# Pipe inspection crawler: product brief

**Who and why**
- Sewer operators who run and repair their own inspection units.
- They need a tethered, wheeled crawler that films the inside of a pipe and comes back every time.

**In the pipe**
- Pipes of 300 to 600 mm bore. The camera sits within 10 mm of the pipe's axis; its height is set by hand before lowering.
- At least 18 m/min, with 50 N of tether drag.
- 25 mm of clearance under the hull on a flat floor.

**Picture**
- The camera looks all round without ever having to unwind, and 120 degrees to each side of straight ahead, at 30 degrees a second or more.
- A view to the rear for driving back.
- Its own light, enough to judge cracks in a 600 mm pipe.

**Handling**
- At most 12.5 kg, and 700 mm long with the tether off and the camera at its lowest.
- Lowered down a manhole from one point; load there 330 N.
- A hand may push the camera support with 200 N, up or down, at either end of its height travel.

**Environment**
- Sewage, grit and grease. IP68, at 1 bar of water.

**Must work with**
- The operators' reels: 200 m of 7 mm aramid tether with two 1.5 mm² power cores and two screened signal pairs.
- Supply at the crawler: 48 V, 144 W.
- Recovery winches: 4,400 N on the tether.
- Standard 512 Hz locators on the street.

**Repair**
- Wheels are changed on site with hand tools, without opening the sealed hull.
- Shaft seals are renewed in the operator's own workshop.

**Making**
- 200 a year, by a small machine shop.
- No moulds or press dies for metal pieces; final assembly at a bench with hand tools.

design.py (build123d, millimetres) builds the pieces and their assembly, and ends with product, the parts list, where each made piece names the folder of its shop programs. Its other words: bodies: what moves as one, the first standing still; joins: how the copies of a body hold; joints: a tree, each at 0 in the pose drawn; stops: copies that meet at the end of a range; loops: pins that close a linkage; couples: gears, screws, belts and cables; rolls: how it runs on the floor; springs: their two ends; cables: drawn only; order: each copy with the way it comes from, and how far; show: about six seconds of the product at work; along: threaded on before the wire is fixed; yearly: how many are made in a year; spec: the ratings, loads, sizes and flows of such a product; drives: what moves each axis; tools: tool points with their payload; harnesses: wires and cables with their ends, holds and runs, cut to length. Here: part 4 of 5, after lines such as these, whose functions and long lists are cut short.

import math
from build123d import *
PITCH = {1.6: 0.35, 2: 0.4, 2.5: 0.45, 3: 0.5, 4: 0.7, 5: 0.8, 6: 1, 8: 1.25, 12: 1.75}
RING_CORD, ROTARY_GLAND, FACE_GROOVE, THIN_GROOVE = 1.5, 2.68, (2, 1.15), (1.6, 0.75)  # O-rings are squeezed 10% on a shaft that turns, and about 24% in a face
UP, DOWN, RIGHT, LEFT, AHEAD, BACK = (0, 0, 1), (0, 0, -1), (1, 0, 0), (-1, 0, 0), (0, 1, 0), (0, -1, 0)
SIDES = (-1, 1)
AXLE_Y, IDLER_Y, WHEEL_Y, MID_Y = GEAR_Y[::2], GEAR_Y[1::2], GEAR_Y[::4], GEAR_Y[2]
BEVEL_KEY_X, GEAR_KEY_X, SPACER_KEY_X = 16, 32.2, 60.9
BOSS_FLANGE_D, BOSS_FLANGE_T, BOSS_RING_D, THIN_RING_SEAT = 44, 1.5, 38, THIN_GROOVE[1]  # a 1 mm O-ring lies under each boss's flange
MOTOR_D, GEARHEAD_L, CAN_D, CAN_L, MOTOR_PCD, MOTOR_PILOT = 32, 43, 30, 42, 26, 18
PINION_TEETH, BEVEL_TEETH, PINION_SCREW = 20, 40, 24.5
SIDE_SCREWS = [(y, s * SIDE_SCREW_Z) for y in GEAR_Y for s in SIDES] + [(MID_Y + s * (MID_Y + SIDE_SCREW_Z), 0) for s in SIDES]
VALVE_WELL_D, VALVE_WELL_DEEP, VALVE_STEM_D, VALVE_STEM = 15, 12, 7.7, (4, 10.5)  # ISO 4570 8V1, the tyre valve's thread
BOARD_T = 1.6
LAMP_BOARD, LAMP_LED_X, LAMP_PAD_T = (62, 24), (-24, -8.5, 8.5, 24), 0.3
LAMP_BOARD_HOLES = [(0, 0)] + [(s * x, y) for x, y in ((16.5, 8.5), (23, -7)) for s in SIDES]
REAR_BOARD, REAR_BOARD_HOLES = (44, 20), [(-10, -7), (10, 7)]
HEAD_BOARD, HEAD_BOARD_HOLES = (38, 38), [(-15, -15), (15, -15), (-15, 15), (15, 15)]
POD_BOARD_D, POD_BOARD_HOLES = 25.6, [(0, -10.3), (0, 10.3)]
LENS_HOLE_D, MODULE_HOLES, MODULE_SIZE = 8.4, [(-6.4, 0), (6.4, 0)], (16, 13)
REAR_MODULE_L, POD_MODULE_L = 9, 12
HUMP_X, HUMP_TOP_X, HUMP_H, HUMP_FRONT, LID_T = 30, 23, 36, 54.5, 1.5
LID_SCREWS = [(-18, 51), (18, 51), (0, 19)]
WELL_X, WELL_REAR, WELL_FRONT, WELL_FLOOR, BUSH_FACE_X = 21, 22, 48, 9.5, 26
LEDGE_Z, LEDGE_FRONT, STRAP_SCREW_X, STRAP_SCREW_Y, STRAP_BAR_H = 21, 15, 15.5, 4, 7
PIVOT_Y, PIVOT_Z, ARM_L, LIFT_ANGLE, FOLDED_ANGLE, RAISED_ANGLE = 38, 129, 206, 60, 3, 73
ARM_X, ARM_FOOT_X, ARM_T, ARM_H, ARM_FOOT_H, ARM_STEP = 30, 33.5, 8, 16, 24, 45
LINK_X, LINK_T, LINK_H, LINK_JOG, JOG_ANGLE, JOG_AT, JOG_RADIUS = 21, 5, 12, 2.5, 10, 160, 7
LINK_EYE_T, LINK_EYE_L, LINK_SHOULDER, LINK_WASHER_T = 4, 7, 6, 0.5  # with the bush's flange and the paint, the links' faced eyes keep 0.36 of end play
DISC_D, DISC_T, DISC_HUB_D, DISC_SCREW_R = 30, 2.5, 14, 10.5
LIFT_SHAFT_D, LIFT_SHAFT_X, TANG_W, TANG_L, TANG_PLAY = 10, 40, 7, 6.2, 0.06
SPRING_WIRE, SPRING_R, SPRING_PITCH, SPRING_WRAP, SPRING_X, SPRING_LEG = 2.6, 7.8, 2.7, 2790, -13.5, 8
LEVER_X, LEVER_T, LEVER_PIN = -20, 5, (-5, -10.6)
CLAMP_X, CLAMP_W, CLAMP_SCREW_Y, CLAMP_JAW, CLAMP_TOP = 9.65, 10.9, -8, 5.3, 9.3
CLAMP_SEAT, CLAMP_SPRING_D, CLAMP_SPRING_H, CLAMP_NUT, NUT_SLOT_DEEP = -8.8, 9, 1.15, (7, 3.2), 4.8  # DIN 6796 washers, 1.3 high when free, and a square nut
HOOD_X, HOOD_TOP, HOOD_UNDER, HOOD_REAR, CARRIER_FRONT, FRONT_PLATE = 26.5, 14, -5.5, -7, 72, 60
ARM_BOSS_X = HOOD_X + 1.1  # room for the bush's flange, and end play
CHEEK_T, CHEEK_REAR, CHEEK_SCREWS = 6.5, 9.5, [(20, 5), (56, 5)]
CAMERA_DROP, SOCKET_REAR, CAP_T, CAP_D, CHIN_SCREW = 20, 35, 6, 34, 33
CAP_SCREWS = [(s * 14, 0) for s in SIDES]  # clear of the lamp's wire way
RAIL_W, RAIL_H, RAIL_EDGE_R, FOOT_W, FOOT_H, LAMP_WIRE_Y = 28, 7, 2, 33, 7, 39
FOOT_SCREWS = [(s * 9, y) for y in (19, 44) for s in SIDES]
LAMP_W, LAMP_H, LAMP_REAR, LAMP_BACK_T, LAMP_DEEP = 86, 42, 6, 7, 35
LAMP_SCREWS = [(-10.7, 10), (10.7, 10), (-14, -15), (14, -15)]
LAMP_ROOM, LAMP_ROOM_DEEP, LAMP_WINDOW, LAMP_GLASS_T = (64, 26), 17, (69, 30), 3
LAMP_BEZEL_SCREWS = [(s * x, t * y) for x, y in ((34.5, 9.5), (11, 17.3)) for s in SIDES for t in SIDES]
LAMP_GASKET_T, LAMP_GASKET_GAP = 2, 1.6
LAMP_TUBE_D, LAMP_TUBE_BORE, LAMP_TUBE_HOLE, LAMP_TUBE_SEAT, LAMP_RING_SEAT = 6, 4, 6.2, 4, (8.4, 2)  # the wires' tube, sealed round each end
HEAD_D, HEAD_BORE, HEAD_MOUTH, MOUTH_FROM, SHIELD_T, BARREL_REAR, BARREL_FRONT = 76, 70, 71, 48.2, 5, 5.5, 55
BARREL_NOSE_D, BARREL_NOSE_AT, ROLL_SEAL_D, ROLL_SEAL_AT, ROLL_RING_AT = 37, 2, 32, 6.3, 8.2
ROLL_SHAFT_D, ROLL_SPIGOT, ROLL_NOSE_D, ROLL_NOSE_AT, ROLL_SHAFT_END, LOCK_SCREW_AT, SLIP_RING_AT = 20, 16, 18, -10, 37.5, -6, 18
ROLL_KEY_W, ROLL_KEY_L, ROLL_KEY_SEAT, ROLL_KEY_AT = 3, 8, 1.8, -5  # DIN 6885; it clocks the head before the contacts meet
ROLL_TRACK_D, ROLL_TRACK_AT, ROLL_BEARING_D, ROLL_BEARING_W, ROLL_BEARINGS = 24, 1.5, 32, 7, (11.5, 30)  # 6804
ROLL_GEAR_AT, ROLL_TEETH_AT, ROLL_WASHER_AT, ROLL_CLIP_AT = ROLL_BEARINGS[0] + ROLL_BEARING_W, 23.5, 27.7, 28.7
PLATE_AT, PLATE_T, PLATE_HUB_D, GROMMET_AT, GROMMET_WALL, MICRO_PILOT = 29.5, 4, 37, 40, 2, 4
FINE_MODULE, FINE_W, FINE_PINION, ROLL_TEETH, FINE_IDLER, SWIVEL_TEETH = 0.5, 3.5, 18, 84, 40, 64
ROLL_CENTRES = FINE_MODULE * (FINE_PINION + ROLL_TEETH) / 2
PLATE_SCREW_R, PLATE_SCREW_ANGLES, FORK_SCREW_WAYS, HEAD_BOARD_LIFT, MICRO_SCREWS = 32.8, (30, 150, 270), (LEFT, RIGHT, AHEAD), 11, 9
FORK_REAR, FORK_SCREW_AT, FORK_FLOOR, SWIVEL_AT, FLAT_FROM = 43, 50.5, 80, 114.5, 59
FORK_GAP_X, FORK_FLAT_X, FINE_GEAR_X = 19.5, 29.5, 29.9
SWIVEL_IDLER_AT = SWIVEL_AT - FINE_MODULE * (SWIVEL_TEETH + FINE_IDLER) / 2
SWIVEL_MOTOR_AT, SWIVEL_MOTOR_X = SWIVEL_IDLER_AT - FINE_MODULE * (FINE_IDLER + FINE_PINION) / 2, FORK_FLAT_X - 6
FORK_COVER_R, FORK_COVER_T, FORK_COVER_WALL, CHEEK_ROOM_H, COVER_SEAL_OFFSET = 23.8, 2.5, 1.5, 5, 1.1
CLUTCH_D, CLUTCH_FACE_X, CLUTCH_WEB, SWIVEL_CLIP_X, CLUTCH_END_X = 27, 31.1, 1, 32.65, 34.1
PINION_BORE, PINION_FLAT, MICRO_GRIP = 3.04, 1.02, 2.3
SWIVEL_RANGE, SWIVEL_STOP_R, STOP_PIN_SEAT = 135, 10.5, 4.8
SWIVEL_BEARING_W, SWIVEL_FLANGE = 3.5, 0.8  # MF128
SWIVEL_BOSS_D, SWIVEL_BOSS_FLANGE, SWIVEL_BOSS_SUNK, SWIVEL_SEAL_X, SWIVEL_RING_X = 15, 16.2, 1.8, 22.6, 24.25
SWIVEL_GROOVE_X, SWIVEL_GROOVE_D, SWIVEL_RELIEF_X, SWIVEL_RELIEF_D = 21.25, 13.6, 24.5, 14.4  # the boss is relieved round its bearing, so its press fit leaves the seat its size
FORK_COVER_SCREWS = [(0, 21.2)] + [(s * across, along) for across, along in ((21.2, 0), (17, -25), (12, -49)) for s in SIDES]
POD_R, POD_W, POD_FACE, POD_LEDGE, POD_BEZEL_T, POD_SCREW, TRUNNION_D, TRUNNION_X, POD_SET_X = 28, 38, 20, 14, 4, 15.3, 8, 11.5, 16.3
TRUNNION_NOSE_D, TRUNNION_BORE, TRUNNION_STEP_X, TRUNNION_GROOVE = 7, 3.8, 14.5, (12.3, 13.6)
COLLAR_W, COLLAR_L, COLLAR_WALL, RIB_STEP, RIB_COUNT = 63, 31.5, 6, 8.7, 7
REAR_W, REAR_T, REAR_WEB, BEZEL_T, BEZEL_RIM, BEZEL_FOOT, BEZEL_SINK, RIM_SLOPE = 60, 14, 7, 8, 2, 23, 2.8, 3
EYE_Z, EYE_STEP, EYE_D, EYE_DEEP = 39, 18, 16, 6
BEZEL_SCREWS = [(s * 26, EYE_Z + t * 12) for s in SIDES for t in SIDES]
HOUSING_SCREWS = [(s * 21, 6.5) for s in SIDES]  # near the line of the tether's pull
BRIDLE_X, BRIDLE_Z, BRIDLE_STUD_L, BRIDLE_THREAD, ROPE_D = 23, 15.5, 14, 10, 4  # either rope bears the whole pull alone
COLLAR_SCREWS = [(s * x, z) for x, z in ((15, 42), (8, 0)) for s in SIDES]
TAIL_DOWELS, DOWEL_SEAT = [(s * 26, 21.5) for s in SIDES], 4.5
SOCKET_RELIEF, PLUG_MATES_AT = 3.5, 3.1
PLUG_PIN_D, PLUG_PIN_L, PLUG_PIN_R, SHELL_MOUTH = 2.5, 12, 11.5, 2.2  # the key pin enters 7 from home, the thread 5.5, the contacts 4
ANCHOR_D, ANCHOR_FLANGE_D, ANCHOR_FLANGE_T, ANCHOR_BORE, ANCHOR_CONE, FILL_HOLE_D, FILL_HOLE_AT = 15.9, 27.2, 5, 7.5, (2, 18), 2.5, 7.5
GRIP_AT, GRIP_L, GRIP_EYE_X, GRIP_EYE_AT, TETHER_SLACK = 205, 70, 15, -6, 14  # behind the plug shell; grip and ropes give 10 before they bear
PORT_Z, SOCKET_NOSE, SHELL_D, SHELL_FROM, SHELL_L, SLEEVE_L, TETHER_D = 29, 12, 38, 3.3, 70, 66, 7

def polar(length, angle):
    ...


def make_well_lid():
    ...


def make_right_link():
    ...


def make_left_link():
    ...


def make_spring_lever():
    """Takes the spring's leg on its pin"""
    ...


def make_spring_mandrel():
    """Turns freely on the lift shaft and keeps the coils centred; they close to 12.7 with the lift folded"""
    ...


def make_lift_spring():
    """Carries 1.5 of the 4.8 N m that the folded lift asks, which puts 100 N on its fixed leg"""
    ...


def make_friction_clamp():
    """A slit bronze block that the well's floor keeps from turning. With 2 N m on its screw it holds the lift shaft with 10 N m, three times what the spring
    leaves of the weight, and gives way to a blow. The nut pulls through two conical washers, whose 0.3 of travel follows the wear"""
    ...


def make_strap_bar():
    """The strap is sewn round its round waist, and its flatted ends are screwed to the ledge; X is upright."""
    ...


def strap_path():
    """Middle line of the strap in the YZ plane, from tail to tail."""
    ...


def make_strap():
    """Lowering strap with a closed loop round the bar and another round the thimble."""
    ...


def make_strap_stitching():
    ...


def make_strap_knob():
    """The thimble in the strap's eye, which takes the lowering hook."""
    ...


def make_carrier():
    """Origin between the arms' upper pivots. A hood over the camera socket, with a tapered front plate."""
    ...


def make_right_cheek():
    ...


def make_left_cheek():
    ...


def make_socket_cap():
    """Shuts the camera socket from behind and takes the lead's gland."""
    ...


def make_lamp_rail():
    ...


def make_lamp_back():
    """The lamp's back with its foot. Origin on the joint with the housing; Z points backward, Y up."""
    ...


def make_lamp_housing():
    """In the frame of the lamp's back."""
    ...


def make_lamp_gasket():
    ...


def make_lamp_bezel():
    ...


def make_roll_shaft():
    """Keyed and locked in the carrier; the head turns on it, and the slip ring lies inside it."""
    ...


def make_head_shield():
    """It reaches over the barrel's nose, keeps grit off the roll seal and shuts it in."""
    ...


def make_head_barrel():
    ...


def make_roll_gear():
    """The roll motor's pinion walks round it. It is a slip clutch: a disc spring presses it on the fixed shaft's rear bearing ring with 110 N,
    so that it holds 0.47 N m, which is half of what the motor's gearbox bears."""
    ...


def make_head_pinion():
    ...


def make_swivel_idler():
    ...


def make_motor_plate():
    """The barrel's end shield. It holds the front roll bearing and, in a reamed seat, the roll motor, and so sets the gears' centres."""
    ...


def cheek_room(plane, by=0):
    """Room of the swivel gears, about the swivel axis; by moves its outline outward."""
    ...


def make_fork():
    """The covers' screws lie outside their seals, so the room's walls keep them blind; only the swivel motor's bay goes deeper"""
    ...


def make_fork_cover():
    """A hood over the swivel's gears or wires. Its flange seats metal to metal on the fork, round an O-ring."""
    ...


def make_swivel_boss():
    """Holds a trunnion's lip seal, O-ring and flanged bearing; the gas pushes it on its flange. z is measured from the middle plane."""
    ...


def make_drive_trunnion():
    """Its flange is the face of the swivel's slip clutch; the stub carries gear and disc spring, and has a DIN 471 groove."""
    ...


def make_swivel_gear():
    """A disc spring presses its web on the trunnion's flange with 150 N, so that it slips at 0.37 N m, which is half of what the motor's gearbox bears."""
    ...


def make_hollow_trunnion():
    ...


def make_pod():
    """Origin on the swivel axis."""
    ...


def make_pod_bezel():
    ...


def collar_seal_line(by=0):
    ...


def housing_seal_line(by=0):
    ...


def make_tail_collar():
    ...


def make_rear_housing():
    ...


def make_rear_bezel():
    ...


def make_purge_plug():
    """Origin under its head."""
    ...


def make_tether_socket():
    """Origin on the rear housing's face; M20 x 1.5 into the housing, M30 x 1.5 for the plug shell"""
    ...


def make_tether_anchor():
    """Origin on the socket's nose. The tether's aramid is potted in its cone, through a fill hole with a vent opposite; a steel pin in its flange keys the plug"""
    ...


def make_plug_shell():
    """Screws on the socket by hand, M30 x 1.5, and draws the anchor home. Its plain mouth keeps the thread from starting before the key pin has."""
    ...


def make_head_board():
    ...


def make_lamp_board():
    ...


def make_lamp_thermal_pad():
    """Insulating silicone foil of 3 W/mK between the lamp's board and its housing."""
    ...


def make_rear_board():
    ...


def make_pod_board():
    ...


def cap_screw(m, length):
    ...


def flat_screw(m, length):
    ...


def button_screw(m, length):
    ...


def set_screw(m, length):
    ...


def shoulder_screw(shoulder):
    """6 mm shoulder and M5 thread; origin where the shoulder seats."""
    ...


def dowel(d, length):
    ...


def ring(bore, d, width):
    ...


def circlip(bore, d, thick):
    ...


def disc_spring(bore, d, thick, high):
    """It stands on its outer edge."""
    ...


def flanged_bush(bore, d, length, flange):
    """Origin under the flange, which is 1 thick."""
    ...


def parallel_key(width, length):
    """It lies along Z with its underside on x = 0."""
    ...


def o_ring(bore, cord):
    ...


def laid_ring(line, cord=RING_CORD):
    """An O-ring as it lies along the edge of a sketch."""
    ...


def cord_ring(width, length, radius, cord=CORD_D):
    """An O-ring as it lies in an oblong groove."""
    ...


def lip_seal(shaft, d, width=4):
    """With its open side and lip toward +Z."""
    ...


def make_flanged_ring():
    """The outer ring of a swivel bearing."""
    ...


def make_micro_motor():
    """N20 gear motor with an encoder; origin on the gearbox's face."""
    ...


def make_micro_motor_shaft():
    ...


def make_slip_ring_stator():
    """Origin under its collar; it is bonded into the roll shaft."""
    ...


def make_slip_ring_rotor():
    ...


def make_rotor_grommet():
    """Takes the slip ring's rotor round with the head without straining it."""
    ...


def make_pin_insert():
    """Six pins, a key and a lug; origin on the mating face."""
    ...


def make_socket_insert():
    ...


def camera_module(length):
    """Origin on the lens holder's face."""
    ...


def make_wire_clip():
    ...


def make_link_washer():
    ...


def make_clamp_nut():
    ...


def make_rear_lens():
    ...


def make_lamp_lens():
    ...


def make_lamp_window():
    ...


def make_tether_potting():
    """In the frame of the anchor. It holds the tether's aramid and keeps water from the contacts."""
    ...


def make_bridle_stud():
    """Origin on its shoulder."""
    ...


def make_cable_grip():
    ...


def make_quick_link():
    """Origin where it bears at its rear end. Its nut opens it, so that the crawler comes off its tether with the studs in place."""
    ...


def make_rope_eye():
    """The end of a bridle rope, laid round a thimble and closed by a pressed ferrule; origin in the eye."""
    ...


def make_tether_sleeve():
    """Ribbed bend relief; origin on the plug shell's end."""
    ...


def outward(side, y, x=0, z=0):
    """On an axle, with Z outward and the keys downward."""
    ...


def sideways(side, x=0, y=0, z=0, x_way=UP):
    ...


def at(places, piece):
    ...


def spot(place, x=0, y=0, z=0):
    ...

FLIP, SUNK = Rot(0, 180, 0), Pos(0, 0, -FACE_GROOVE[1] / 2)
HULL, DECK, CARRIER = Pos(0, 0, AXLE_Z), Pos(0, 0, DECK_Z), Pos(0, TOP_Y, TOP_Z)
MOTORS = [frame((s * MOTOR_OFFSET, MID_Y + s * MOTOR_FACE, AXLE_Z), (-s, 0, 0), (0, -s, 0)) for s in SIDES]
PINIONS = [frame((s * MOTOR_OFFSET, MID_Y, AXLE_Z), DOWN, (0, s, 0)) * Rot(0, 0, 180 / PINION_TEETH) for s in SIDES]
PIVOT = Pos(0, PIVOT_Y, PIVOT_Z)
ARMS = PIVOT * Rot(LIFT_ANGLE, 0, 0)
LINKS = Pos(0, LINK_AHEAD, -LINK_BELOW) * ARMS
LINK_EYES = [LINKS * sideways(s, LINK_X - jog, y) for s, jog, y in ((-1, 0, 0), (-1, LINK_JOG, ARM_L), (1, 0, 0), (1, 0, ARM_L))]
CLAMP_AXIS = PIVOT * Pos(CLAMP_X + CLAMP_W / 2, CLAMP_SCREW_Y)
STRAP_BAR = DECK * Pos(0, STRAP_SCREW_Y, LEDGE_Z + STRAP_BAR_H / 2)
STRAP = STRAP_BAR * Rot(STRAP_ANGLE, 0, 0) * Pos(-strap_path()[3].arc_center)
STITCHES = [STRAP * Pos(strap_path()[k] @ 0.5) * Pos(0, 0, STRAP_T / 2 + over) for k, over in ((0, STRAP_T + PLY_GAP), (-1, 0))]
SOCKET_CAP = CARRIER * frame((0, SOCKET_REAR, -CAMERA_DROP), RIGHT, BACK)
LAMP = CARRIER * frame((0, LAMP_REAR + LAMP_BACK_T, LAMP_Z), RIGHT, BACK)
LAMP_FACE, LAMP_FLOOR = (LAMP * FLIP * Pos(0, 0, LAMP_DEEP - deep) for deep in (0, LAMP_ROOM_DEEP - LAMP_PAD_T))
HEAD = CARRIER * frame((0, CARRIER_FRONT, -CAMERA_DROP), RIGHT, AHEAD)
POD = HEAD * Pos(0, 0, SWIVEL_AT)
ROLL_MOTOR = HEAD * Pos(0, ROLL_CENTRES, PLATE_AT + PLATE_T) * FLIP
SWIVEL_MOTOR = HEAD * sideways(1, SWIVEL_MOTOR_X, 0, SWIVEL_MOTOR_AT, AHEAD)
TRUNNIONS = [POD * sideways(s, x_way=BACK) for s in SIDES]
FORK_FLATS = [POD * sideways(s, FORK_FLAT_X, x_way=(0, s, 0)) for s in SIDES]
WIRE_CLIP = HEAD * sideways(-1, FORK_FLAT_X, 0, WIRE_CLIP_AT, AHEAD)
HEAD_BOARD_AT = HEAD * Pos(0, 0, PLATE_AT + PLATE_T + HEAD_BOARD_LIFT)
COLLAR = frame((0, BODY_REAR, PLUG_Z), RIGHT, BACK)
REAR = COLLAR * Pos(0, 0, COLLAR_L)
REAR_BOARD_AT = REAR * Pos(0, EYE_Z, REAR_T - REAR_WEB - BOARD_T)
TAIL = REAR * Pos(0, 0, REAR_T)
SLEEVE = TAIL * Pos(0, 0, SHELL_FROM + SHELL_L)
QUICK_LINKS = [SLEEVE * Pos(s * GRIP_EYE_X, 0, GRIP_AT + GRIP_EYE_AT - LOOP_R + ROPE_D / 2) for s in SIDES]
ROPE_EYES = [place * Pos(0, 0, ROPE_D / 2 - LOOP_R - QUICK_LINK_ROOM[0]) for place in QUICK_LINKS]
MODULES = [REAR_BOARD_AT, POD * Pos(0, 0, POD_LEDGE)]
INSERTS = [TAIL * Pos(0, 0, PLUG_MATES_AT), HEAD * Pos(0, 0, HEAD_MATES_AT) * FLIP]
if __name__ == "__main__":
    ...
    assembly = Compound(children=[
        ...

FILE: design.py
        *at([ARMS * sideways(s, ARM_FOOT_X + ARM_T + DISC_T, t * DISC_SCREW_R) for s in SIDES for t in SIDES], button_screw(4, 10)),  # Disc screw
        *at([ARMS * sideways(s, ARM_FOOT_X + ARM_T + DISC_T) for s in SIDES], flat_screw(4, 12)),  # Shaft screw
        *at([PIVOT * sideways(s, BUSH_FACE_X) for s in SIDES], flanged_bush(LIFT_SHAFT_D, 12, 6, 18)),  # Shaft bush
        PIVOT * Pos(LEVER_X, 0, 0) * make_spring_lever(),  # Spring lever-1
        PIVOT * sideways(1, LEVER_X, *LEVER_PIN) * dowel(3, 8),  # Lever pin-1
        PIVOT * Pos(LEVER_X + LEVER_T / 2, 0, LIFT_SHAFT_D / 2 + 3.3) * set_screw(3, 4),  # Lever screw-1
        PIVOT * Pos(SPRING_X, 0, 0) * make_lift_spring(),  # Lift spring-1
        PIVOT * sideways(1, LEVER_X + LEVER_T + 0.1) * make_spring_mandrel(),  # Spring mandrel-1
        PIVOT * Pos(CLAMP_X, 0, 0) * make_friction_clamp(),  # Friction clamp-1
        CLAMP_AXIS * Pos(0, 0, CLAMP_JAW) * cap_screw(4, 20),  # Clamp screw-1
        *at([CLAMP_AXIS * Pos(0, 0, CLAMP_SEAT - CLAMP_SPRING_H) * Rot(0, a, 0) for a in (0, 180)], disc_spring(4.3, CLAMP_SPRING_D, 1, CLAMP_SPRING_H)),  # Clamp washer
        CLAMP_AXIS * Pos(0, 0, CLAMP_SEAT - 2 * CLAMP_SPRING_H) * make_clamp_nut(),  # Clamp nut-1
        DECK * Pos(0, 0, HUMP_H - LID_T) * make_well_lid(),  # Well lid-1
        *at([DECK * Pos(x, y, HUMP_H) for x, y in LID_SCREWS], button_screw(2.5, 6)),  # Lid screw
        LINKS * FLIP * Pos(LINK_X, 0, 0) * make_left_link(),  # Left link-1
        LINKS * Pos(LINK_X, 0, 0) * make_right_link(),  # Right link-1
        *at([eye * FLIP for eye in LINK_EYES], flanged_bush(6, 8, LINK_EYE_T + 1, 12)),  # Link bush
        *at([eye * Pos(0, 0, -1) for eye in LINK_EYES], shoulder_screw(LINK_SHOULDER)),  # Link screw
        *at([eye * Pos(0, 0, LINK_SHOULDER - 1 - LINK_WASHER_T) for eye in LINK_EYES], make_link_washer()),  # Link washer
        *at([ARMS * sideways(s, ARM_BOSS_X, ARM_L) * FLIP for s in SIDES], flanged_bush(6, 8, 10, 12)),  # Arm bush
        *at([CARRIER * sideways(s, HOOD_X) for s in SIDES], shoulder_screw(12)),  # Arm screw
        STRAP * make_strap(),  # Strap-1
        *at(STITCHES, make_strap_stitching()),  # Strap stitching
        STRAP * sideways(1, *strap_path()[7].arc_center) * make_strap_knob(),  # Strap knob-1
        STRAP_BAR * sideways(1) * make_strap_bar(),  # Strap bar-1
        *at([DECK * Pos(s * STRAP_SCREW_X, STRAP_SCREW_Y, LEDGE_Z + STRAP_BAR_H) for s in SIDES], cap_screw(5, 16)),  # Strap screw

        CARRIER * make_carrier(),  # Carrier-1
        CARRIER * make_left_cheek(),  # Left cheek-1
        CARRIER * make_right_cheek(),  # Right cheek-1
        *at([CARRIER * sideways(s, HOOD_X + CHEEK_T, y, z) for s in SIDES for y, z in CHEEK_SCREWS], flat_screw(3, 12)),  # Cheek screw
        SOCKET_CAP * make_socket_cap(),  # Socket cap-1
        SOCKET_CAP * Pos(0, 0, -0.575) * o_ring(18, 1.5),  # Cap O-ring-1
        *at([SOCKET_CAP * Pos(x, y, CAP_T) for x, y in CAP_SCREWS], cap_screw(2.5, 10)),  # Cap screw
        CARRIER * Pos(0, 0, HOOD_TOP) * make_lamp_rail(),  # Lamp rail-1
        CARRIER * Pos(0, LAMP_WIRE_Y, HOOD_TOP - LAMP_TUBE_SEAT) * ring(LAMP_TUBE_BORE, LAMP_TUBE_D, RAIL_H + FOOT_H + 2 * LAMP_TUBE_SEAT - 0.3),  # Lamp tube-1
        *at([CARRIER * Pos(0, LAMP_WIRE_Y, HOOD_TOP + z) for z in (-1.2, RAIL_H + FOOT_H + 1.2)], o_ring(LAMP_TUBE_D, 1.5)),  # Lamp O-ring
        LAMP * make_lamp_back(),  # Lamp back-1
        *at([CARRIER * Pos(x, y, HOOD_TOP + RAIL_H + FOOT_H) for x, y in FOOT_SCREWS], flat_screw(3, 20)),  # Foot screw
        LAMP * make_lamp_housing(),  # Lamp housing-1
        *at([LAMP * Pos(x, y, LAMP_BACK_T - 4) for x, y in LAMP_SCREWS], cap_screw(4, 10)),  # Lamp screw
        LAMP_FLOOR * Pos(0, 0, -LAMP_PAD_T) * make_lamp_thermal_pad(),  # Lamp thermal pad-1
        LAMP_FLOOR * make_lamp_board(),  # Lamp board-1
        *at([LAMP_FLOOR * Pos(x, y, BOARD_T) for x, y in LAMP_BOARD_HOLES], cap_screw(2, 6)),  # Lamp board screw
        *at([LAMP_FLOOR * Pos(x, 0, BOARD_T) for x in LAMP_LED_X], make_lamp_lens()),  # Lamp lens
        LAMP_FACE * Pos(0, 0, -LAMP_GLASS_T - (LAMP_GASKET_T + LAMP_GASKET_GAP) / 2) * make_lamp_gasket(),  # Lamp gasket-1
        LAMP_FACE * Pos(0, 0, -LAMP_GLASS_T) * make_lamp_window(),  # Lamp window-1
        LAMP_FACE * make_lamp_bezel(),  # Lamp bezel-1
        *at([LAMP_FACE * Pos(x, y, LID_T) for x, y in LAMP_BEZEL_SCREWS], cap_screw(2, 6)),  # Lamp bezel screw

        HEAD * make_roll_shaft(),  # Roll shaft-1
        HEAD * Pos(0, 0, -13) * o_ring(15.5, 1.5),  # Spigot O-ring-1
        *at([HEAD * Rot(0, 0, a) * sideways(1, ROLL_SHAFT_D / 2 + 9, 0, LOCK_SCREW_AT) for a in (180, 0, 270)], set_screw(5, 10)),  # Lock screw
        *at(INSERTS, make_pin_insert()),  # Pin insert
        *at(INSERTS, make_socket_insert()),  # Socket insert
        HEAD * make_head_shield(),  # Head shield-1
        HEAD * Pos(0, CHIN_SCREW, FRONT_PLATE - CARRIER_FRONT) * FLIP * button_screw(4, 16),  # Shield screw-1
        HEAD * make_head_barrel(),  # Head barrel-1
        HEAD * Pos(0, 0, ROLL_SEAL_AT) * FLIP * lip_seal(ROLL_TRACK_D, ROLL_SEAL_D),  # Roll seal-1
        HEAD * Pos(0, 0, ROLL_RING_AT) * o_ring(ROLL_TRACK_D, RING_CORD),  # Roll O-ring-1
        *at([HEAD * Pos(0, 0, z) for z in ROLL_BEARINGS], ring(24.4, ROLL_BEARING_D, ROLL_BEARING_W)),  # Roll bearing outer
        *at([HEAD * Pos(0, 0, z) for z in ROLL_BEARINGS], ring(ROLL_SHAFT_D, 23.8, ROLL_BEARING_W)),  # Roll bearing inner
        HEAD * Pos(0, 0, ROLL_GEAR_AT) * make_roll_gear(),  # Roll gear-1

        HEAD * Pos(0, 0, ROLL_WASHER_AT - 0.9) * disc_spring(20.4, 36.6, 0.5, 0.9),  # Roll clutch spring-1
        HEAD * Pos(0, 0, ROLL_WASHER_AT) * ring(ROLL_SHAFT_D + 0.1, 28, ROLL_CLIP_AT - ROLL_WASHER_AT),  # Roll clutch washer-1
        HEAD * Pos(0, 0, ROLL_CLIP_AT) * circlip(19, 23, 1.2),  # Roll circlip-1
        HEAD * Rot(0, 0, 90) * Pos(ROLL_SHAFT_D / 2 - ROLL_KEY_SEAT, 0, ROLL_KEY_AT) * parallel_key(ROLL_KEY_W, ROLL_KEY_L),  # Roll key-1
        HEAD * Pos(0, 0, ROLL_SHAFT_END) * make_slip_ring_stator(),  # Slip ring stator-1
        HEAD * Pos(0, 0, ROLL_SHAFT_END) * make_slip_ring_rotor(),  # Slip ring rotor-1
        HEAD * Pos(0, 0, GROMMET_AT) * make_rotor_grommet(),  # Rotor grommet-1
        HEAD * make_motor_plate(),  # Motor plate-1
        *at([HEAD * Pos(*polar(PLATE_SCREW_R, a), PLATE_AT + PLATE_T) for a in PLATE_SCREW_ANGLES], cap_screw(2, 8)),  # Plate screw
        *at([ROLL_MOTOR, SWIVEL_MOTOR], make_micro_motor()),  # Head motor
        *at([ROLL_MOTOR, SWIVEL_MOTOR * Rot(0, 0, 90)], make_micro_motor_shaft()),  # Head motor shaft
        *at([m * Pos(s * MICRO_SCREWS / 2, 0, MICRO_GRIP) for m in (ROLL_MOTOR, SWIVEL_MOTOR) for s in SIDES], cap_screw(1.6, 4)),  # Head motor screw
        *at([HEAD * Pos(0, ROLL_CENTRES, ROLL_TEETH_AT), SWIVEL_MOTOR * Pos(0, 0, FINE_GEAR_X - SWIVEL_MOTOR_X) * Rot(0, 0, 90)], make_head_pinion()),  # Head pinion
        HEAD_BOARD_AT * make_head_board(),  # Head board-1
        *at([HEAD_BOARD_AT * Pos(x, y, -HEAD_BOARD_LIFT) for x, y in HEAD_BOARD_HOLES], ring(2.2, 4, HEAD_BOARD_LIFT)),  # Head board spacer
        *at([HEAD_BOARD_AT * Pos(x, y, BOARD_T) for x, y in HEAD_BOARD_HOLES], cap_screw(2, 16)),  # Head board screw
        HEAD * make_fork(),  # Fork-1
        HEAD * Pos(0, 0, FORK_REAR + 2.4) * o_ring(67.5, 1.5),  # Fork O-ring-1
        *at([HEAD * Rot(0, 0, a) * sideways(1, HEAD_D / 2, 0, FORK_SCREW_AT) for a in (180, 0, 270)], flat_screw(3, 8)),  # Fork screw
        *at([flat * Pos(0, 0, -THIN_RING_SEAT / 2) for flat in FORK_FLATS], laid_ring(cheek_room(Plane.XY, COVER_SEAL_OFFSET), 1)),  # Fork cover seal
        *at(FORK_FLATS, make_fork_cover()),  # Fork cover
        *at([flat * Pos(x, y, FORK_COVER_T) for flat in FORK_FLATS for x, y in FORK_COVER_SCREWS], button_screw(2.5, 6)),  # Fork cover screw
        *at([t * Pos(0, 0, FORK_FLAT_X - SWIVEL_BEARING_W) for t in TRUNNIONS], make_flanged_ring()),  # Swivel bearing outer
        *at([t * Pos(0, 0, FORK_FLAT_X - SWIVEL_BEARING_W) for t in TRUNNIONS], ring(TRUNNION_D, 9.5, SWIVEL_BEARING_W)),  # Swivel bearing inner
        *at(TRUNNIONS, make_swivel_boss()),  # Swivel boss
        *at([t * Pos(0, 0, SWIVEL_GROOVE_X) for t in TRUNNIONS], o_ring(SWIVEL_BOSS_D - 2 * THIN_RING_SEAT, 1)),  # Swivel boss O-ring
        *at([t * Pos(0, 0, SWIVEL_RING_X) for t in TRUNNIONS], o_ring(TRUNNION_D, RING_CORD)),  # Swivel O-ring
        *at([t * Pos(0, 0, SWIVEL_SEAL_X) * FLIP for t in TRUNNIONS], lip_seal(TRUNNION_D, 12, 3)),  # Swivel seal
        TRUNNIONS[0] * make_hollow_trunnion(),  # Hollow trunnion-1
        TRUNNIONS[1] * make_drive_trunnion(),  # Drive trunnion-1
        TRUNNIONS[1] * make_swivel_gear(),  # Swivel gear-1
        TRUNNIONS[1] * Pos(0, 0, SWIVEL_CLIP_X - 0.75) * disc_spring(8.2, 16, 0.4, 0.75),  # Swivel clutch spring-1
        TRUNNIONS[1] * Pos(0, 0, SWIVEL_CLIP_X) * circlip(7.6, 10.6, 0.8),  # Swivel circlip-1
        *at([t * Pos(0, 0, sum(TRUNNION_GROOVE) / 2) for t in TRUNNIONS], o_ring(5.5, 1)),  # Trunnion O-ring
        POD * sideways(1, FORK_FLAT_X - STOP_PIN_SEAT, 0, -SWIVEL_STOP_R) * dowel(3, 6),  # Swivel stop pin-1
        *at([t * sideways(1, TRUNNION_D / 2 + 5.5, 0, POD_SET_X) for t in TRUNNIONS], set_screw(3, 6)),  # Pod screw
        HEAD * sideways(1, FINE_GEAR_X, 0, SWIVEL_IDLER_AT) * Rot(0, 0, 180 / FINE_IDLER) * make_swivel_idler(),  # Swivel idler-1
        HEAD * sideways(1, FORK_FLAT_X - 4, 0, SWIVEL_IDLER_AT) * dowel(3, 8),  # Swivel idler pin-1
        WIRE_CLIP * make_wire_clip(),  # Wire clip-1
        POD * make_pod(),  # Pod-1
        MODULES[1] * make_pod_board(),  # Pod board-1
        *at([MODULES[1] * Pos(x, y, BOARD_T) for x, y in POD_BOARD_HOLES], cap_screw(2, 6)),  # Pod board screw
        MODULES[0] * camera_module(REAR_MODULE_L),  # Camera module-1
        MODULES[1] * camera_module(POD_MODULE_L),  # Pod camera-1
        MODULES[1] * Pos(0, 0, BOARD_T - 0.25) * ring(8, 9.6, 4.9),  # Lens baffle-1
        *at([m * Pos(x, y, BOARD_T) for m in MODULES for x, y in MODULE_HOLES], cap_screw(1.6, 4)),  # Module screw
        POD * Pos(0, 0, POD_FACE - THIN_RING_SEAT / 2) * o_ring(28, 1),  # Pod O-ring-1
        POD * Pos(0, 0, POD_FACE) * dowel(32, 2),  # Pod window-1
        POD * Pos(0, 0, POD_FACE) * make_pod_bezel(),  # Pod bezel-1
        *at([POD * Pos(s * POD_SCREW, t * POD_SCREW, POD_FACE + 2) for s in SIDES for t in SIDES], cap_screw(2, 6)),  # Pod bezel screw

        COLLAR * make_tail_collar(),  # Tail collar-1
        COLLAR * SUNK.inverse() * laid_ring(collar_seal_line()),  # Collar seal-1
        COLLAR * SUNK * laid_ring(housing_seal_line()),  # Housing seal-1
        *at([COLLAR * Pos(x, y, z) for z in (DOWEL_SEAT - 8, COLLAR_L - DOWEL_SEAT) for x, y in TAIL_DOWELS], dowel(3, 8)),  # Tail dowel
        *at([COLLAR * Pos(x, y, COLLAR_WALL) for x, y in COLLAR_SCREWS], cap_screw(5, 16)),  # Collar screw
        COLLAR * sideways(1, COLLAR_W / 2, PORT_Z, COLLAR_L / 2) * make_purge_plug(),  # Purge plug-1
        COLLAR * sideways(1, COLLAR_W / 2 - 0.575, PORT_Z, COLLAR_L / 2) * o_ring(12, 1.5),  # Purge O-ring-1
        REAR * make_rear_housing(),  # Rear housing-1
        *at([TAIL * Pos(x, y, -5) for x, y in HOUSING_SCREWS], cap_screw(5, 20)),  # Housing screw
        REAR_BOARD_AT * make_rear_board(),  # Rear board-1
        *at([REAR_BOARD_AT * Pos(x, y) * FLIP for x, y in REAR_BOARD_HOLES], cap_screw(2, 5)),  # Rear board screw
        *at([REAR_BOARD_AT * Pos(s * EYE_STEP, 0, BOARD_T) for s in SIDES], make_rear_lens()),  # Rear lens
        TAIL * Pos(0, EYE_Z, -0.575) * cord_ring(52, 20, 9.9, 1.5),  # Bezel seal-1
        TAIL * make_rear_bezel(),  # Rear bezel-1
        *at([TAIL * Pos(k * EYE_STEP, EYE_Z, BEZEL_T + BEZEL_RIM - EYE_DEEP) for k in (-1, 0, 1)], dowel(EYE_D - 0.1, 2)),  # Rear window
        *at([TAIL * Pos(x, y, BEZEL_T - BEZEL_SINK) for x, y in BEZEL_SCREWS], cap_screw(2.5, 25)),  # Bezel screw
        TAIL * make_tether_socket(),  # Tether socket-1
        TAIL * Pos(0, 0, -0.75) * o_ring(22, 2),  # Socket O-ring-1
        TAIL * Pos(0, 0, SOCKET_NOSE) * make_tether_anchor(),  # Tether anchor-1
        TAIL * Pos(0, 0, SOCKET_NOSE) * make_tether_potting(),  # Tether potting-1
        TAIL * Pos(0, PLUG_PIN_R, SOCKET_NOSE + ANCHOR_FLANGE_T - PLUG_PIN_L) * dowel(PLUG_PIN_D, PLUG_PIN_L),  # Plug key pin-1
        *at([TAIL * Pos(s * BRIDLE_X, BRIDLE_Z) for s in SIDES], make_bridle_stud()),  # Bridle stud
        TAIL * Pos(0, 0, SOCKET_NOSE - 5) * o_ring(15.5, 1.5),  # Anchor O-ring-1
        TAIL * Pos(0, 0, SHELL_FROM) * make_plug_shell(),  # Plug shell-1
        SLEEVE * make_tether_sleeve(),  # Tether sleeve-1
        SLEEVE * Pos(0, 0, SLEEVE_L) * ring(11.8, 15, 10),  # Sleeve ferrule-1
        SLEEVE * Pos(0, 0, GRIP_AT) * make_cable_grip(),  # Cable grip-1
        *at(QUICK_LINKS, make_quick_link()),  # Quick link
        *at(ROPE_EYES, make_rope_eye()),  # Rope eye
    ])


# ======== The product

ALUMINIUM, STAINLESS, ACETAL, NITRILE = "aluminium 6061-T6", "stainless steel 316", "acetal (POM)", "rubber NBR"
SHAFT_STEEL = "stainless steel 420"  # 1.4021 QT800, as in the shafts of sewage pumps
MADE = {
    (ALUMINIUM, "#8a7040 anodised aluminium"): ["Body"],
    (ALUMINIUM, "aluminium"): ["Side cover", "Motor mount", "Lamp rail", "Motor plate", "Fork", "Fork cover", "Pod bezel"],
    (ALUMINIUM, "nickel"): ["Deck", "Rear housing", "Rear bezel"],
    (ALUMINIUM, "#a50f2d anodised aluminium"): ["Spacer"],
    (ALUMINIUM, "#161618 anodised aluminium"): ["Lead cover", "Carrier", "Left cheek", "Right cheek", "Socket cap", "Lamp back", "Head barrel", "Pod", "Tail collar", "Axle guard",
                                                "Head shield", "Purge plug"],
    (ALUMINIUM, "#55544f anodised aluminium"): ["Lamp housing", "Hub", "Belly cover"],
    (SHAFT_STEEL, "stainless steel"): ["Drive axle", "Stub axle"],
    (STAINLESS, "stainless steel"): ["Seal carrier", "Swivel boss", "Wheel washer", "Left arm", "Right arm", "Lift shaft", "Arm disc", "Spring lever", "Strap bar", "Roll shaft",
                                     "Head pinion", "Drive trunnion", "Hollow trunnion", "Tether socket", "Tether anchor", "Plug shell", "Well lid", "Lead clip", "Lamp bezel"],
    (STAINLESS, "black paint"): ["Left link", "Right link"],
    ("alloy steel 42CrMo4", "blackened steel"): ["Axle gear", "Idler gear"],
    ("brass C360", "brass"): ["Roll gear", "Swivel idler"],
    ("phosphor bronze", "bronze"): ["Friction clamp", "Swivel gear", "Idler bush", "Spring mandrel"],
    ("stainless spring steel 301", "stainless steel"): ["Lift spring"],
    (ACETAL, "black plastic"): ["Valve cover", "Grit ring"],
    (ACETAL, "#cdbba8 plastic"): ["Strap knob"],
    ("ABS", "black plastic"): ["Sonde housing"],
    ("acrylic", "#30343a plastic"): ["Status window"],
    (NITRILE, "black rubber"): ["Lamp gasket"],
    ("silicone", "grey rubber"): ["Lamp thermal pad"],
    (NITRILE, "#5c3020 rubber"): ["Tyre"],
    ("fabric", "#c8b09a fabric"): ["Strap"],
    ("FR4", "green plastic"): ["Power board", "Driver board", "Control board", "Head board", "Lamp board", "Rear board", "Pod board"],
}
# Screws are A4-80. Those in metal that have no lock washer are set with medium thread locker, which has no join of its own
SCREWS = {
    "ISO10642 M3x8": ["Belly screw", "Fork screw", "Valve cover screw"], "ISO10642 M3x10": ["Side screw"], "ISO10642 M3x12": ["Cheek screw"], "ISO10642 M3x20": ["Foot screw"],
    "ISO10642 M4x12": ["Shaft screw"], "ISO4762 M1.6x4": ["Head motor screw", "Module screw"], "ISO4762 M2x5": ["Rear board screw"],
    "ISO4762 M2x6": ["Lamp board screw", "Lamp bezel screw", "Pod board screw", "Pod bezel screw"], "ISO4762 M2x8": ["Plate screw"], "ISO4762 M2x16": ["Head board screw"],
    "ISO4762 M2.5x8": ["Board screw"], "ISO4762 M2.5x10": ["Cap screw"], "ISO4762 M2.5x25": ["Bezel screw"], "ISO4762 M3x8": ["Deck screw", "Motor screw"], "ISO4762 M3x40": ["Mount screw"],
    "ISO4762 M4x10": ["Lamp screw"], "ISO4762 M4x20": ["Clamp screw"], "ISO4762 M5x16": ["Strap screw", "Collar screw"], "ISO4762 M5x20": ["Housing screw"],
    "ISO7380 M2.5x5": ["Clip screw", "Lead cover screw"], "ISO7380 M2.5x6": ["Lid screw", "Fork cover screw"], "ISO7380 M3x8": ["Sonde screw"], "ISO7380 M4x10": ["Disc screw"],
    "ISO7380 M4x16": ["Shield screw"], "ISO4026 M3x4": ["Lever screw"], "ISO4026 M3x6": ["Pod screw"], "ISO4026 M4x4": ["Pinion screw"], "ISO4026 M5x10": ["Lock screw"],
    "ISO4017 M6x16": ["Guard bolt"], "ISO4017 M6x40": ["Wheel bolt"],
    "ISO2338 3x8": ["Lever pin", "Swivel idler pin", "Tail dowel"], "ISO2338 3x6": ["Swivel stop pin"], "ISO2338 2.5x12": ["Plug key pin"],
}
STANDARD = {
    "BEARING 6901": ["Axle bearing outer", "Axle bearing inner"], "BEARING 6804": ["Roll bearing outer", "Roll bearing inner"], "INSERT M3x6": ["Sonde insert"],
    "ORING 24x1.5": ["Roll O-ring"], "ORING 8x1.5": ["Swivel O-ring"], "ORING 13.5x1": ["Swivel boss O-ring"],
    "ORING 12x1.5": ["Axle O-ring", "Purge O-ring"], "ORING 18x1.5": ["Cap O-ring"], "ORING 6x1.5": ["Lamp O-ring"], "ORING 67.5x1.5": ["Fork O-ring"],
    "ORING 5.5x1": ["Trunnion O-ring"], "ORING 28x1": ["Pod O-ring"], "ORING 38x1": ["Boss O-ring"], "ORING 22x2": ["Socket O-ring"], "ORING 15.5x1.5": ["Anchor O-ring", "Spigot O-ring"],
}


def thread(male, d, start, end, x=0, y=0, pitch=None):
    return {"male": male, "d": d, "pitch": pitch or PITCH[d], "from": [x, y, start], "to": [x, y, end]}


def unit(name, material, finish, grams=None, threads=None):
    return {"bought": name, "material": material, "finish": finish, **({"grams": grams} if grams else {}), **({"threads": threads} if threads else {})}


DRIVE_MOTOR = "brushless planetary gear motor 32 mm, 24 V 45 W, 66:1, 100 rpm, 2.7 N m, keyed 8 mm shaft, with Hall sensors"
HEAD_MOTOR = "micro metal gear motor N20, 12 V, 30 rpm, encoder"
SLIP_RING = "capsule slip ring 12.5 mm, 6 ways of 2 A, gold contacts"
UNITS = {
    "Drive motor": unit(DRIVE_MOTOR, "steel", "steel", 340, [thread(False, 3, 0, -5, *polar(MOTOR_PCD / 2, a)) for a in range(45, 360, 90)]),
    "Drive motor shaft": unit(DRIVE_MOTOR, "steel", "steel", 8),
    "Head motor": unit(HEAD_MOTOR, "steel", "zinc steel", 10.5, [thread(False, 1.6, 0, -2, s * MICRO_SCREWS / 2) for s in SIDES]),
    "Head motor shaft": unit(HEAD_MOTOR, "steel", "steel", 1),
    "Bevel pinion": unit("bevel gear module 1, 20 teeth, hardened, bore 8 with keyway", "steel", "blackened steel", None,
                         [{"male": False, "d": 4, "pitch": PITCH[4], "from": [-8, 0, PINION_SCREW], "to": [-3.5, 0, PINION_SCREW]}]),
    "Bevel wheel": unit("bevel gear module 1, 40 teeth, hardened, bore 12 with keyway", "steel", "blackened steel"),
    "Bevel key": unit("square-ended parallel key DIN6885 B 4 x 4 x 12, steel C45", "steel C45", "steel"),
    "Gear key": unit("square-ended parallel key DIN6885 B 4 x 4 x 8, steel C45", "steel C45", "steel"),
    "Axle key": unit("square-ended parallel key DIN6885 B 4 x 4 x 8, stainless 1.4021, tempered", SHAFT_STEEL, "stainless steel"),
    "Idler pin": unit("hardened dowel pin 8 m6 x 18, steel, ISO 8734", "hardened steel", "steel"),
    "Hub key": unit("parallel key DIN6885 A 6 x 6 x 14, stainless", "stainless steel", "stainless steel"),
    "Pinion key": unit("parallel key DIN6885 A 2 x 2 x 14, C45", "steel", "steel"),
    "Roll key": unit("parallel key DIN6885 A 3 x 3 x 8, stainless", "stainless steel", "stainless steel"),
    "Axle circlip": unit("external circlip DIN471 12 x 1", "spring steel", "blackened steel") | {"flexible": True},
    "Roll circlip": unit("external circlip DIN471 20 x 1.2", "spring steel", "blackened steel") | {"flexible": True},
    "Swivel circlip": unit("external circlip DIN471 8 x 0.8", "spring steel", "blackened steel") | {"flexible": True},
    "Roll clutch spring": unit("disc spring for ball bearings, 36.6 x 20.4 x 0.5, 110 N", "spring steel", "blackened steel") | {"flexible": True},  # 1.3 high when free, 0.7 fitted
    "Swivel clutch spring": unit("disc spring DIN 2093 C, 16 x 8.2 x 0.4, 154 N", "spring steel", "blackened steel") | {"flexible": True},  # 0.9 high when free, 0.55 fitted
    "Roll clutch washer": unit("shim ring DIN988 20 x 28 x 1", "steel", "steel"),
    "Clamp washer": unit("conical spring washer DIN6796 4.3 x 9 x 1, stainless", "stainless steel", "stainless steel"),
    "Clamp nut": unit("square nut DIN557 M4, stainless", "stainless steel", "stainless steel", None, [thread(False, 4, 0, -CLAMP_NUT[1])]),
    **dict.fromkeys(["Guard washer", "Lock washer"], unit("wedge lock washer pair M6, 6.5 x 10.8 x 2.2", "stainless steel", "stainless steel")),
    "Strap stitching": unit("bonded polyester sewing thread, Tex 135", "fabric", "#b8a088 fabric"),
    "Gap pad": unit("thermal gap pad 24 x 18 x 2.5, 3 W/mK, insulating, one side adhesive", "silicone rubber", "grey rubber"),
    "Lamp tube": unit("calibrated nylon tube 6 x 4", "PA6", "black plastic"),
    "Lens baffle": unit("black silicone sleeve 8 x 9.6 x 4.9", "silicone rubber", "black rubber"),
    "Cable grip": unit("stainless wire mesh cable grip with two eyes of 4 mm wire rope on one collar, for 6 to 8 mm cable, breaks at 8 kN on either eye alone", "stainless steel", "stainless steel"),
    "Quick link": unit("stainless quick link 3.5 mm, breaks at 11 kN", "stainless steel", "stainless steel"),
    "Rope eye": unit("thimble eye with ferrule, pressed on 4 mm wire rope", "stainless steel", "stainless steel"),
    "Bridle stud": unit("stud terminal M6, A4-70, swaged on 4 mm wire rope 7 x 7, breaks at 7 kN", "stainless steel", "stainless steel", None, [thread(True, 6, 0, -BRIDLE_THREAD)]),
    "Tether potting": unit("epoxy potting resin", "resin", "black plastic"),
    "Head board spacer": unit(f"nylon spacer sleeve 2.2 x 4 x {HEAD_BOARD_LIFT}", "PA6", "white plastic"),
    "Shaft bush": unit("flanged plain bush 10 x 12 x 6, flange 18, plastic", "PA6", "dark grey plastic"),
    "Link bush": unit("flanged plain bush 6 x 8 x 5, flange 12, plastic", "PA6", "dark grey plastic"),
    "Link washer": unit("thrust washer 6.2 x 11 x 0.5, plastic", "PA6", "dark grey plastic"),
    "Arm bush": unit("flanged plain bush 6 x 8 x 10, flange 12, plastic", "PA6", "dark grey plastic"),
    "Link screw": unit("stainless shoulder screw 6 x 6, M5 x 6", "stainless steel", "stainless steel", None, [thread(True, 5, 0, -6)]),
    "Arm screw": unit("stainless shoulder screw 6 x 12, M5 x 6", "stainless steel", "stainless steel", None, [thread(True, 5, 0, -6)]),
    **dict.fromkeys(["Swivel bearing outer", "Swivel bearing inner"], unit("flanged miniature ball bearing MF128, 8 x 12 x 3.5, flange 13.6", "stainless steel", "steel")),
    "Axle seal": unit("rotary shaft seal 12 x 20 x 4, NBR", NITRILE, "black rubber"),
    "Roll seal": unit("rotary shaft seal 24 x 32 x 4, NBR", NITRILE, "black rubber"),
    "Swivel seal": unit("rotary shaft seal 8 x 12 x 3, NBR", NITRILE, "black rubber"),
    "Side seal": unit("O-ring 175 x 2, NBR", NITRILE, "black rubber"),
    "Belly seal": unit("O-ring 195 x 2, NBR", NITRILE, "black rubber"),
    "Deck seal": unit("O-ring 182 x 2, NBR", NITRILE, "black rubber"),
    "Sonde seal": unit("O-ring 64 x 1.5, NBR", NITRILE, "black rubber"),
    "Collar seal": unit("O-ring 51 x 1.5, NBR", NITRILE, "black rubber"),
    "Housing seal": unit("O-ring 62 x 1.5, NBR", NITRILE, "black rubber"),
    "Fork cover seal": unit("O-ring 53 x 1, NBR", NITRILE, "black rubber"),
    "Bezel seal": unit("O-ring 39 x 1.5, NBR", NITRILE, "black rubber"),
    "Rotor grommet": unit("rubber grommet, bore 4.8, for a 7 mm hole in 2 mm sheet", NITRILE, "black rubber"),
    "Tether sleeve": unit("ribbed rubber bend relief for 7 mm cable, 76 long", NITRILE, "black rubber"),
    "Wire clip": unit("self-adhesive wire clip 8 x 8, for a 2 mm bundle", "PA6", "white plastic"),
    "Sleeve ferrule": unit("stainless crimp ferrule 15 x 10", "stainless steel", "stainless steel"),
    "Gland": unit("stainless cable gland M8, cable 3 to 5 mm, IP68", "stainless steel", "stainless steel", 5, [thread(True, 8, 0, -6)]),
    "Fill valve": unit("short Schrader fill valve 8V1, M6 foot with seal", "stainless steel", "stainless steel", 5, [thread(True, 6, 0, -5), thread(True, VALVE_STEM_D, *VALVE_STEM, pitch=0.794)]),
    "Valve cap": unit("sealing valve cap 8V1, slotted", "stainless steel", "stainless steel", None, [thread(False, VALVE_STEM_D, *VALVE_STEM, pitch=0.794)]),
    "Slip ring stator": unit(SLIP_RING, "ABS", "black plastic", 6),
    "Slip ring rotor": unit(SLIP_RING, "ABS", "black plastic", 1),
    "Pin insert": unit("sealed connector insert 12.5 mm, 6 pins of 7 A, cups to 1.5 mm2, keyed", "PBT-GF30", "black plastic", 2),
    "Socket insert": unit("sealed connector insert 12.5 mm, 6 sockets of 7 A, cups to 1.5 mm2, keyed", "PBT-GF30", "black plastic", 2),
    "Camera module": unit("colour camera module 12 V 0.8 W, composite video, M8 lens", "ABS", "black plastic", 4, [thread(False, 1.6, 0, -3.5, x, y) for x, y in MODULE_HOLES]),
    "Pod camera": unit("colour camera module 12 V 1.2 W, composite video, auto and remote focus from 20 mm, digital zoom, serial control", "ABS", "black plastic", 6,
                       [thread(False, 1.6, 0, -3.5, x, y) for x, y in MODULE_HOLES]),
    "Sonde coil": unit("512 Hz sonde coil on a ferrite rod, 24 V 1 W", "copper", "copper", 19),
    "Sonde potting": unit("polyurethane potting resin", "resin", "black plastic"),
    "Lamp lens": unit("LED collimator lens 13.6 mm, 40 degrees, polycarbonate", "PC", "clear"),
    "Rear lens": unit("domed LED lens 11.6 mm, 60 degrees", "acrylic", "clear"),
    "Lamp window": unit("toughened glass window 69 x 30 x 3", "glass", "clear"),
    "Pod window": unit("sapphire window 32 x 2", "glass", "clear"),
    "Rear window": unit("glass window 16 x 2", "glass", "clear"),
}
PIECES = {
    **{name: {"folder": name.lower().replace(" ", "_"), "material": material, "finish": finish} for (material, finish), names in MADE.items() for name in names},
    **{name: {"bought": size, "material": "stainless steel", "finish": "stainless steel"} for size, names in SCREWS.items() for name in names},
    **{name: {"bought": size} for size, names in STANDARD.items() for name in names},
    **UNITS,
}
for dark in ("Valve cover screw", "Cap screw", "Cheek screw"):
    PIECES[dark]["finish"] = "blackened steel"
PIECES["Tether socket"]["threads"] = [thread(True, 20, -2.5, -12, pitch=1.5), thread(True, 30, 5.5, SOCKET_NOSE, pitch=1.5)]
PIECES["Rear housing"]["threads"] = [thread(False, 20, REAR_T - SOCKET_RELIEF, 0, pitch=1.5)]
PIECES["Plug shell"]["threads"] = [thread(False, 30, SHELL_MOUTH, SOCKET_NOSE - SHELL_FROM, pitch=1.5)]
PIECES["Purge plug"]["threads"] = [thread(True, 8, -2.5, -11)]
PIECES["Tail collar"]["threads"] = [{"male": False, "d": 8, "pitch": PITCH[8], "from": [COLLAR_W / 2, PORT_Z, COLLAR_L / 2], "to": [21, PORT_Z, COLLAR_L / 2]}]


def each(name, count, batch=0):
    """The names of count copies; batch picks a later lot of as many."""
    return [f"{name}-{batch * count + k + 1}" for k in range(count)]


def put(copies, way=None, travel=40, **more):
    step = {"put": [copies] if isinstance(copies, str) else copies, **more}
    return step | {"from": list(way), "travel": travel} if way else step


def group(name, *steps):
    return {"group": name, "steps": list(steps)}


def hinge(name, on, place, axis, **more):
    return {"name": name, "type": "hinge", "on": on, "moves": name, "at": place, "axis": list(axis), **more}


def bearing(name, n):
    return [f"{name} outer-{n}", f"{name} inner-{n}"]


# ---- The two drive trains: motor, 2:1 bevel pair on the middle axle, five equal spur gears
bodies, joints, joins, couples = {"frame": ["Body-1"]}, [], [], []
train_steps, motor_steps, wheel_steps, rolling = [], [], [], []

for i, (side, hand) in enumerate(zip(SIDES, ("left", "right"))):
    out, inward, m = (side, 0, 0), (-side, 0, 0), i + 1
    axle_names, cover_steps = [f"{hand} {place} axle" for place in ("rear", "middle", "front")], []
    train_steps.append(put(each("Idler pin", 2, i), out))
    for k, (name, y) in enumerate(zip(axle_names, AXLE_Y)):
        n, w = 3 * i + k + 1, 2 * i + k // 2 + 1
        shaft = f"Drive axle-{m}" if y == MID_Y else f"Stub axle-{w}"
        bodies[name] = [shaft, f"Axle gear-{n}", f"Gear key-{n}", f"Axle key-{n}", f"Axle bearing inner-{n}", f"Axle bearing inner-{n + 6}"]
        joints.append(hinge(name, "frame", spot(outward(side, y, GEAR_KEY_X)), LEFT))
        joins += [[f"Axle bearing outer-{n}", "Body-1", "press"], [f"Axle bearing outer-{n + 6}", f"Seal carrier-{n}", "press"], [f"Seal carrier-{n}", f"Side cover-{m}", "press"],
                  [f"Axle seal-{n}", f"Seal carrier-{n}", "press"], [f"Axle bearing inner-{n}", shaft, "press"]]  # the cover's bearing slides on
        train_steps += [put(bearing("Axle bearing", n), out), group(name, put(shaft), put(f"Gear key-{n}", DOWN), put(f"Axle gear-{n}", inward)), put(f"@{name}", out),
                        group(f"boss {n}", put(f"Seal carrier-{n}"), put([f"Axle O-ring-{n}", f"Axle O-ring-{n + 6}"], out), put(f"Axle seal-{n}", out), put(bearing("Axle bearing", n + 6), inward))]
        cover_steps += [put(f"Boss O-ring-{n}", inward), put(f"@boss {n}", inward)]
        wheel_steps.append(put(f"Axle key-{n}", DOWN, 50))
        if y == MID_Y:
            bodies[name] += [f"{piece}-{m}" for piece in ("Bevel wheel", "Bevel key", "Axle circlip", "Axle guard", "Guard washer", "Guard bolt")]
            train_steps += [put(f"Bevel key-{m}", path=[[-1.5 * side, 0, 0], [0, 0, -50]]), put(f"Bevel wheel-{m}", path=[[-15.5 * side, 0, 0], [0, 0, -70]]),
                            put(f"Axle circlip-{m}", path=[[-6 * side, 0, 0], [0, 0, -60]])]
            wheel_steps += [put(f"{piece}-{m}", out) for piece in ("Axle guard", "Guard washer", "Guard bolt")]
        else:
            bodies[name] += [f"{piece}-{w}" for piece in ("Spacer", "Grit ring", "Hub key", "Hub", "Tyre", "Wheel washer", "Lock washer", "Wheel bolt")]
            joins += [[f"Tyre-{w}", f"Hub-{w}", "overmould"], [f"Grit ring-{w}", f"Spacer-{w}", "press"]]
            wheel_steps += [group(f"spacer {w}", put(f"Spacer-{w}"), put(f"Grit ring-{w}", inward), put(f"Hub key-{w}", DOWN)), put(f"@spacer {w}", out, 70),
                            group(f"wheel {w}", put(f"Hub-{w}"), put(f"Tyre-{w}", out, 50)), put(f"@wheel {w}", out, 50), put(f"Wheel washer-{w}", out),
                            put(f"Lock washer-{w}", out), put(f"Wheel bolt-{w}", out, 60)]
            rolling.append([name, f"Tyre-{w}"])
    for k, y in enumerate(IDLER_Y):
        n, name = 2 * i + k + 1, f"{hand} {('rear', 'front')[k]} idler"
        bodies[name] = [f"Idler gear-{n}", f"Idler bush-{n}"]
        joints.append(hinge(name, "frame", spot(outward(side, y, GEAR_KEY_X)), LEFT))
        joins += [[f"Idler bush-{n}", f"Idler gear-{n}", "press"], [f"Idler pin-{n}", "Body-1", "press"]]
        couples += [{"follows": name, "drive": axle_names[k], "ratio": -1, "between": [f"Idler gear-{n}", f"Axle gear-{3 * i + k + 1}"]},
                    {"follows": axle_names[k + 1], "drive": name, "ratio": -1, "between": [f"Axle gear-{3 * i + k + 2}", f"Idler gear-{n}"]}]
        train_steps += [group(name, put(f"Idler gear-{n}"), put(f"Idler bush-{n}", out)), put(f"@{name}", out, 50)]
    train_steps += [put(f"Side seal-{m}", out), group(f"{hand} cover", put(f"Side cover-{m}"), *cover_steps), put(f"@{hand} cover", out), put(each("Side screw", len(SIDE_SCREWS), i), out)]
    name, toward = f"{hand} motor", (0, -side, 0)
    bodies[name] = [f"Drive motor shaft-{m}", f"Bevel pinion-{m}", f"Pinion key-{m}", f"Pinion screw-{m}"]
    joints.append(hinge(name, "frame", spot(MOTORS[i]), AHEAD))
    couples.append({"follows": name, "drive": axle_names[1], "ratio": BEVEL_TEETH / PINION_TEETH, "between": [f"Bevel pinion-{m}", f"Bevel wheel-{m}"]})
    motor_steps += [group(name, put([f"Drive motor-{m}", f"Drive motor shaft-{m}"]), put(f"Pinion key-{m}", Plane(PINIONS[i]).x_dir), put(f"Motor mount-{m}", toward),
                          put(each("Motor screw", 4, i), toward), put(f"Bevel pinion-{m}", toward), put(f"Pinion screw-{m}", -Plane(PINIONS[i]).x_dir)),
                    put(f"@{name}", path=[[0, 8 * side, 0], [0, 0, -70]]), put(each("Mount screw", 2, i), DOWN, 70)]
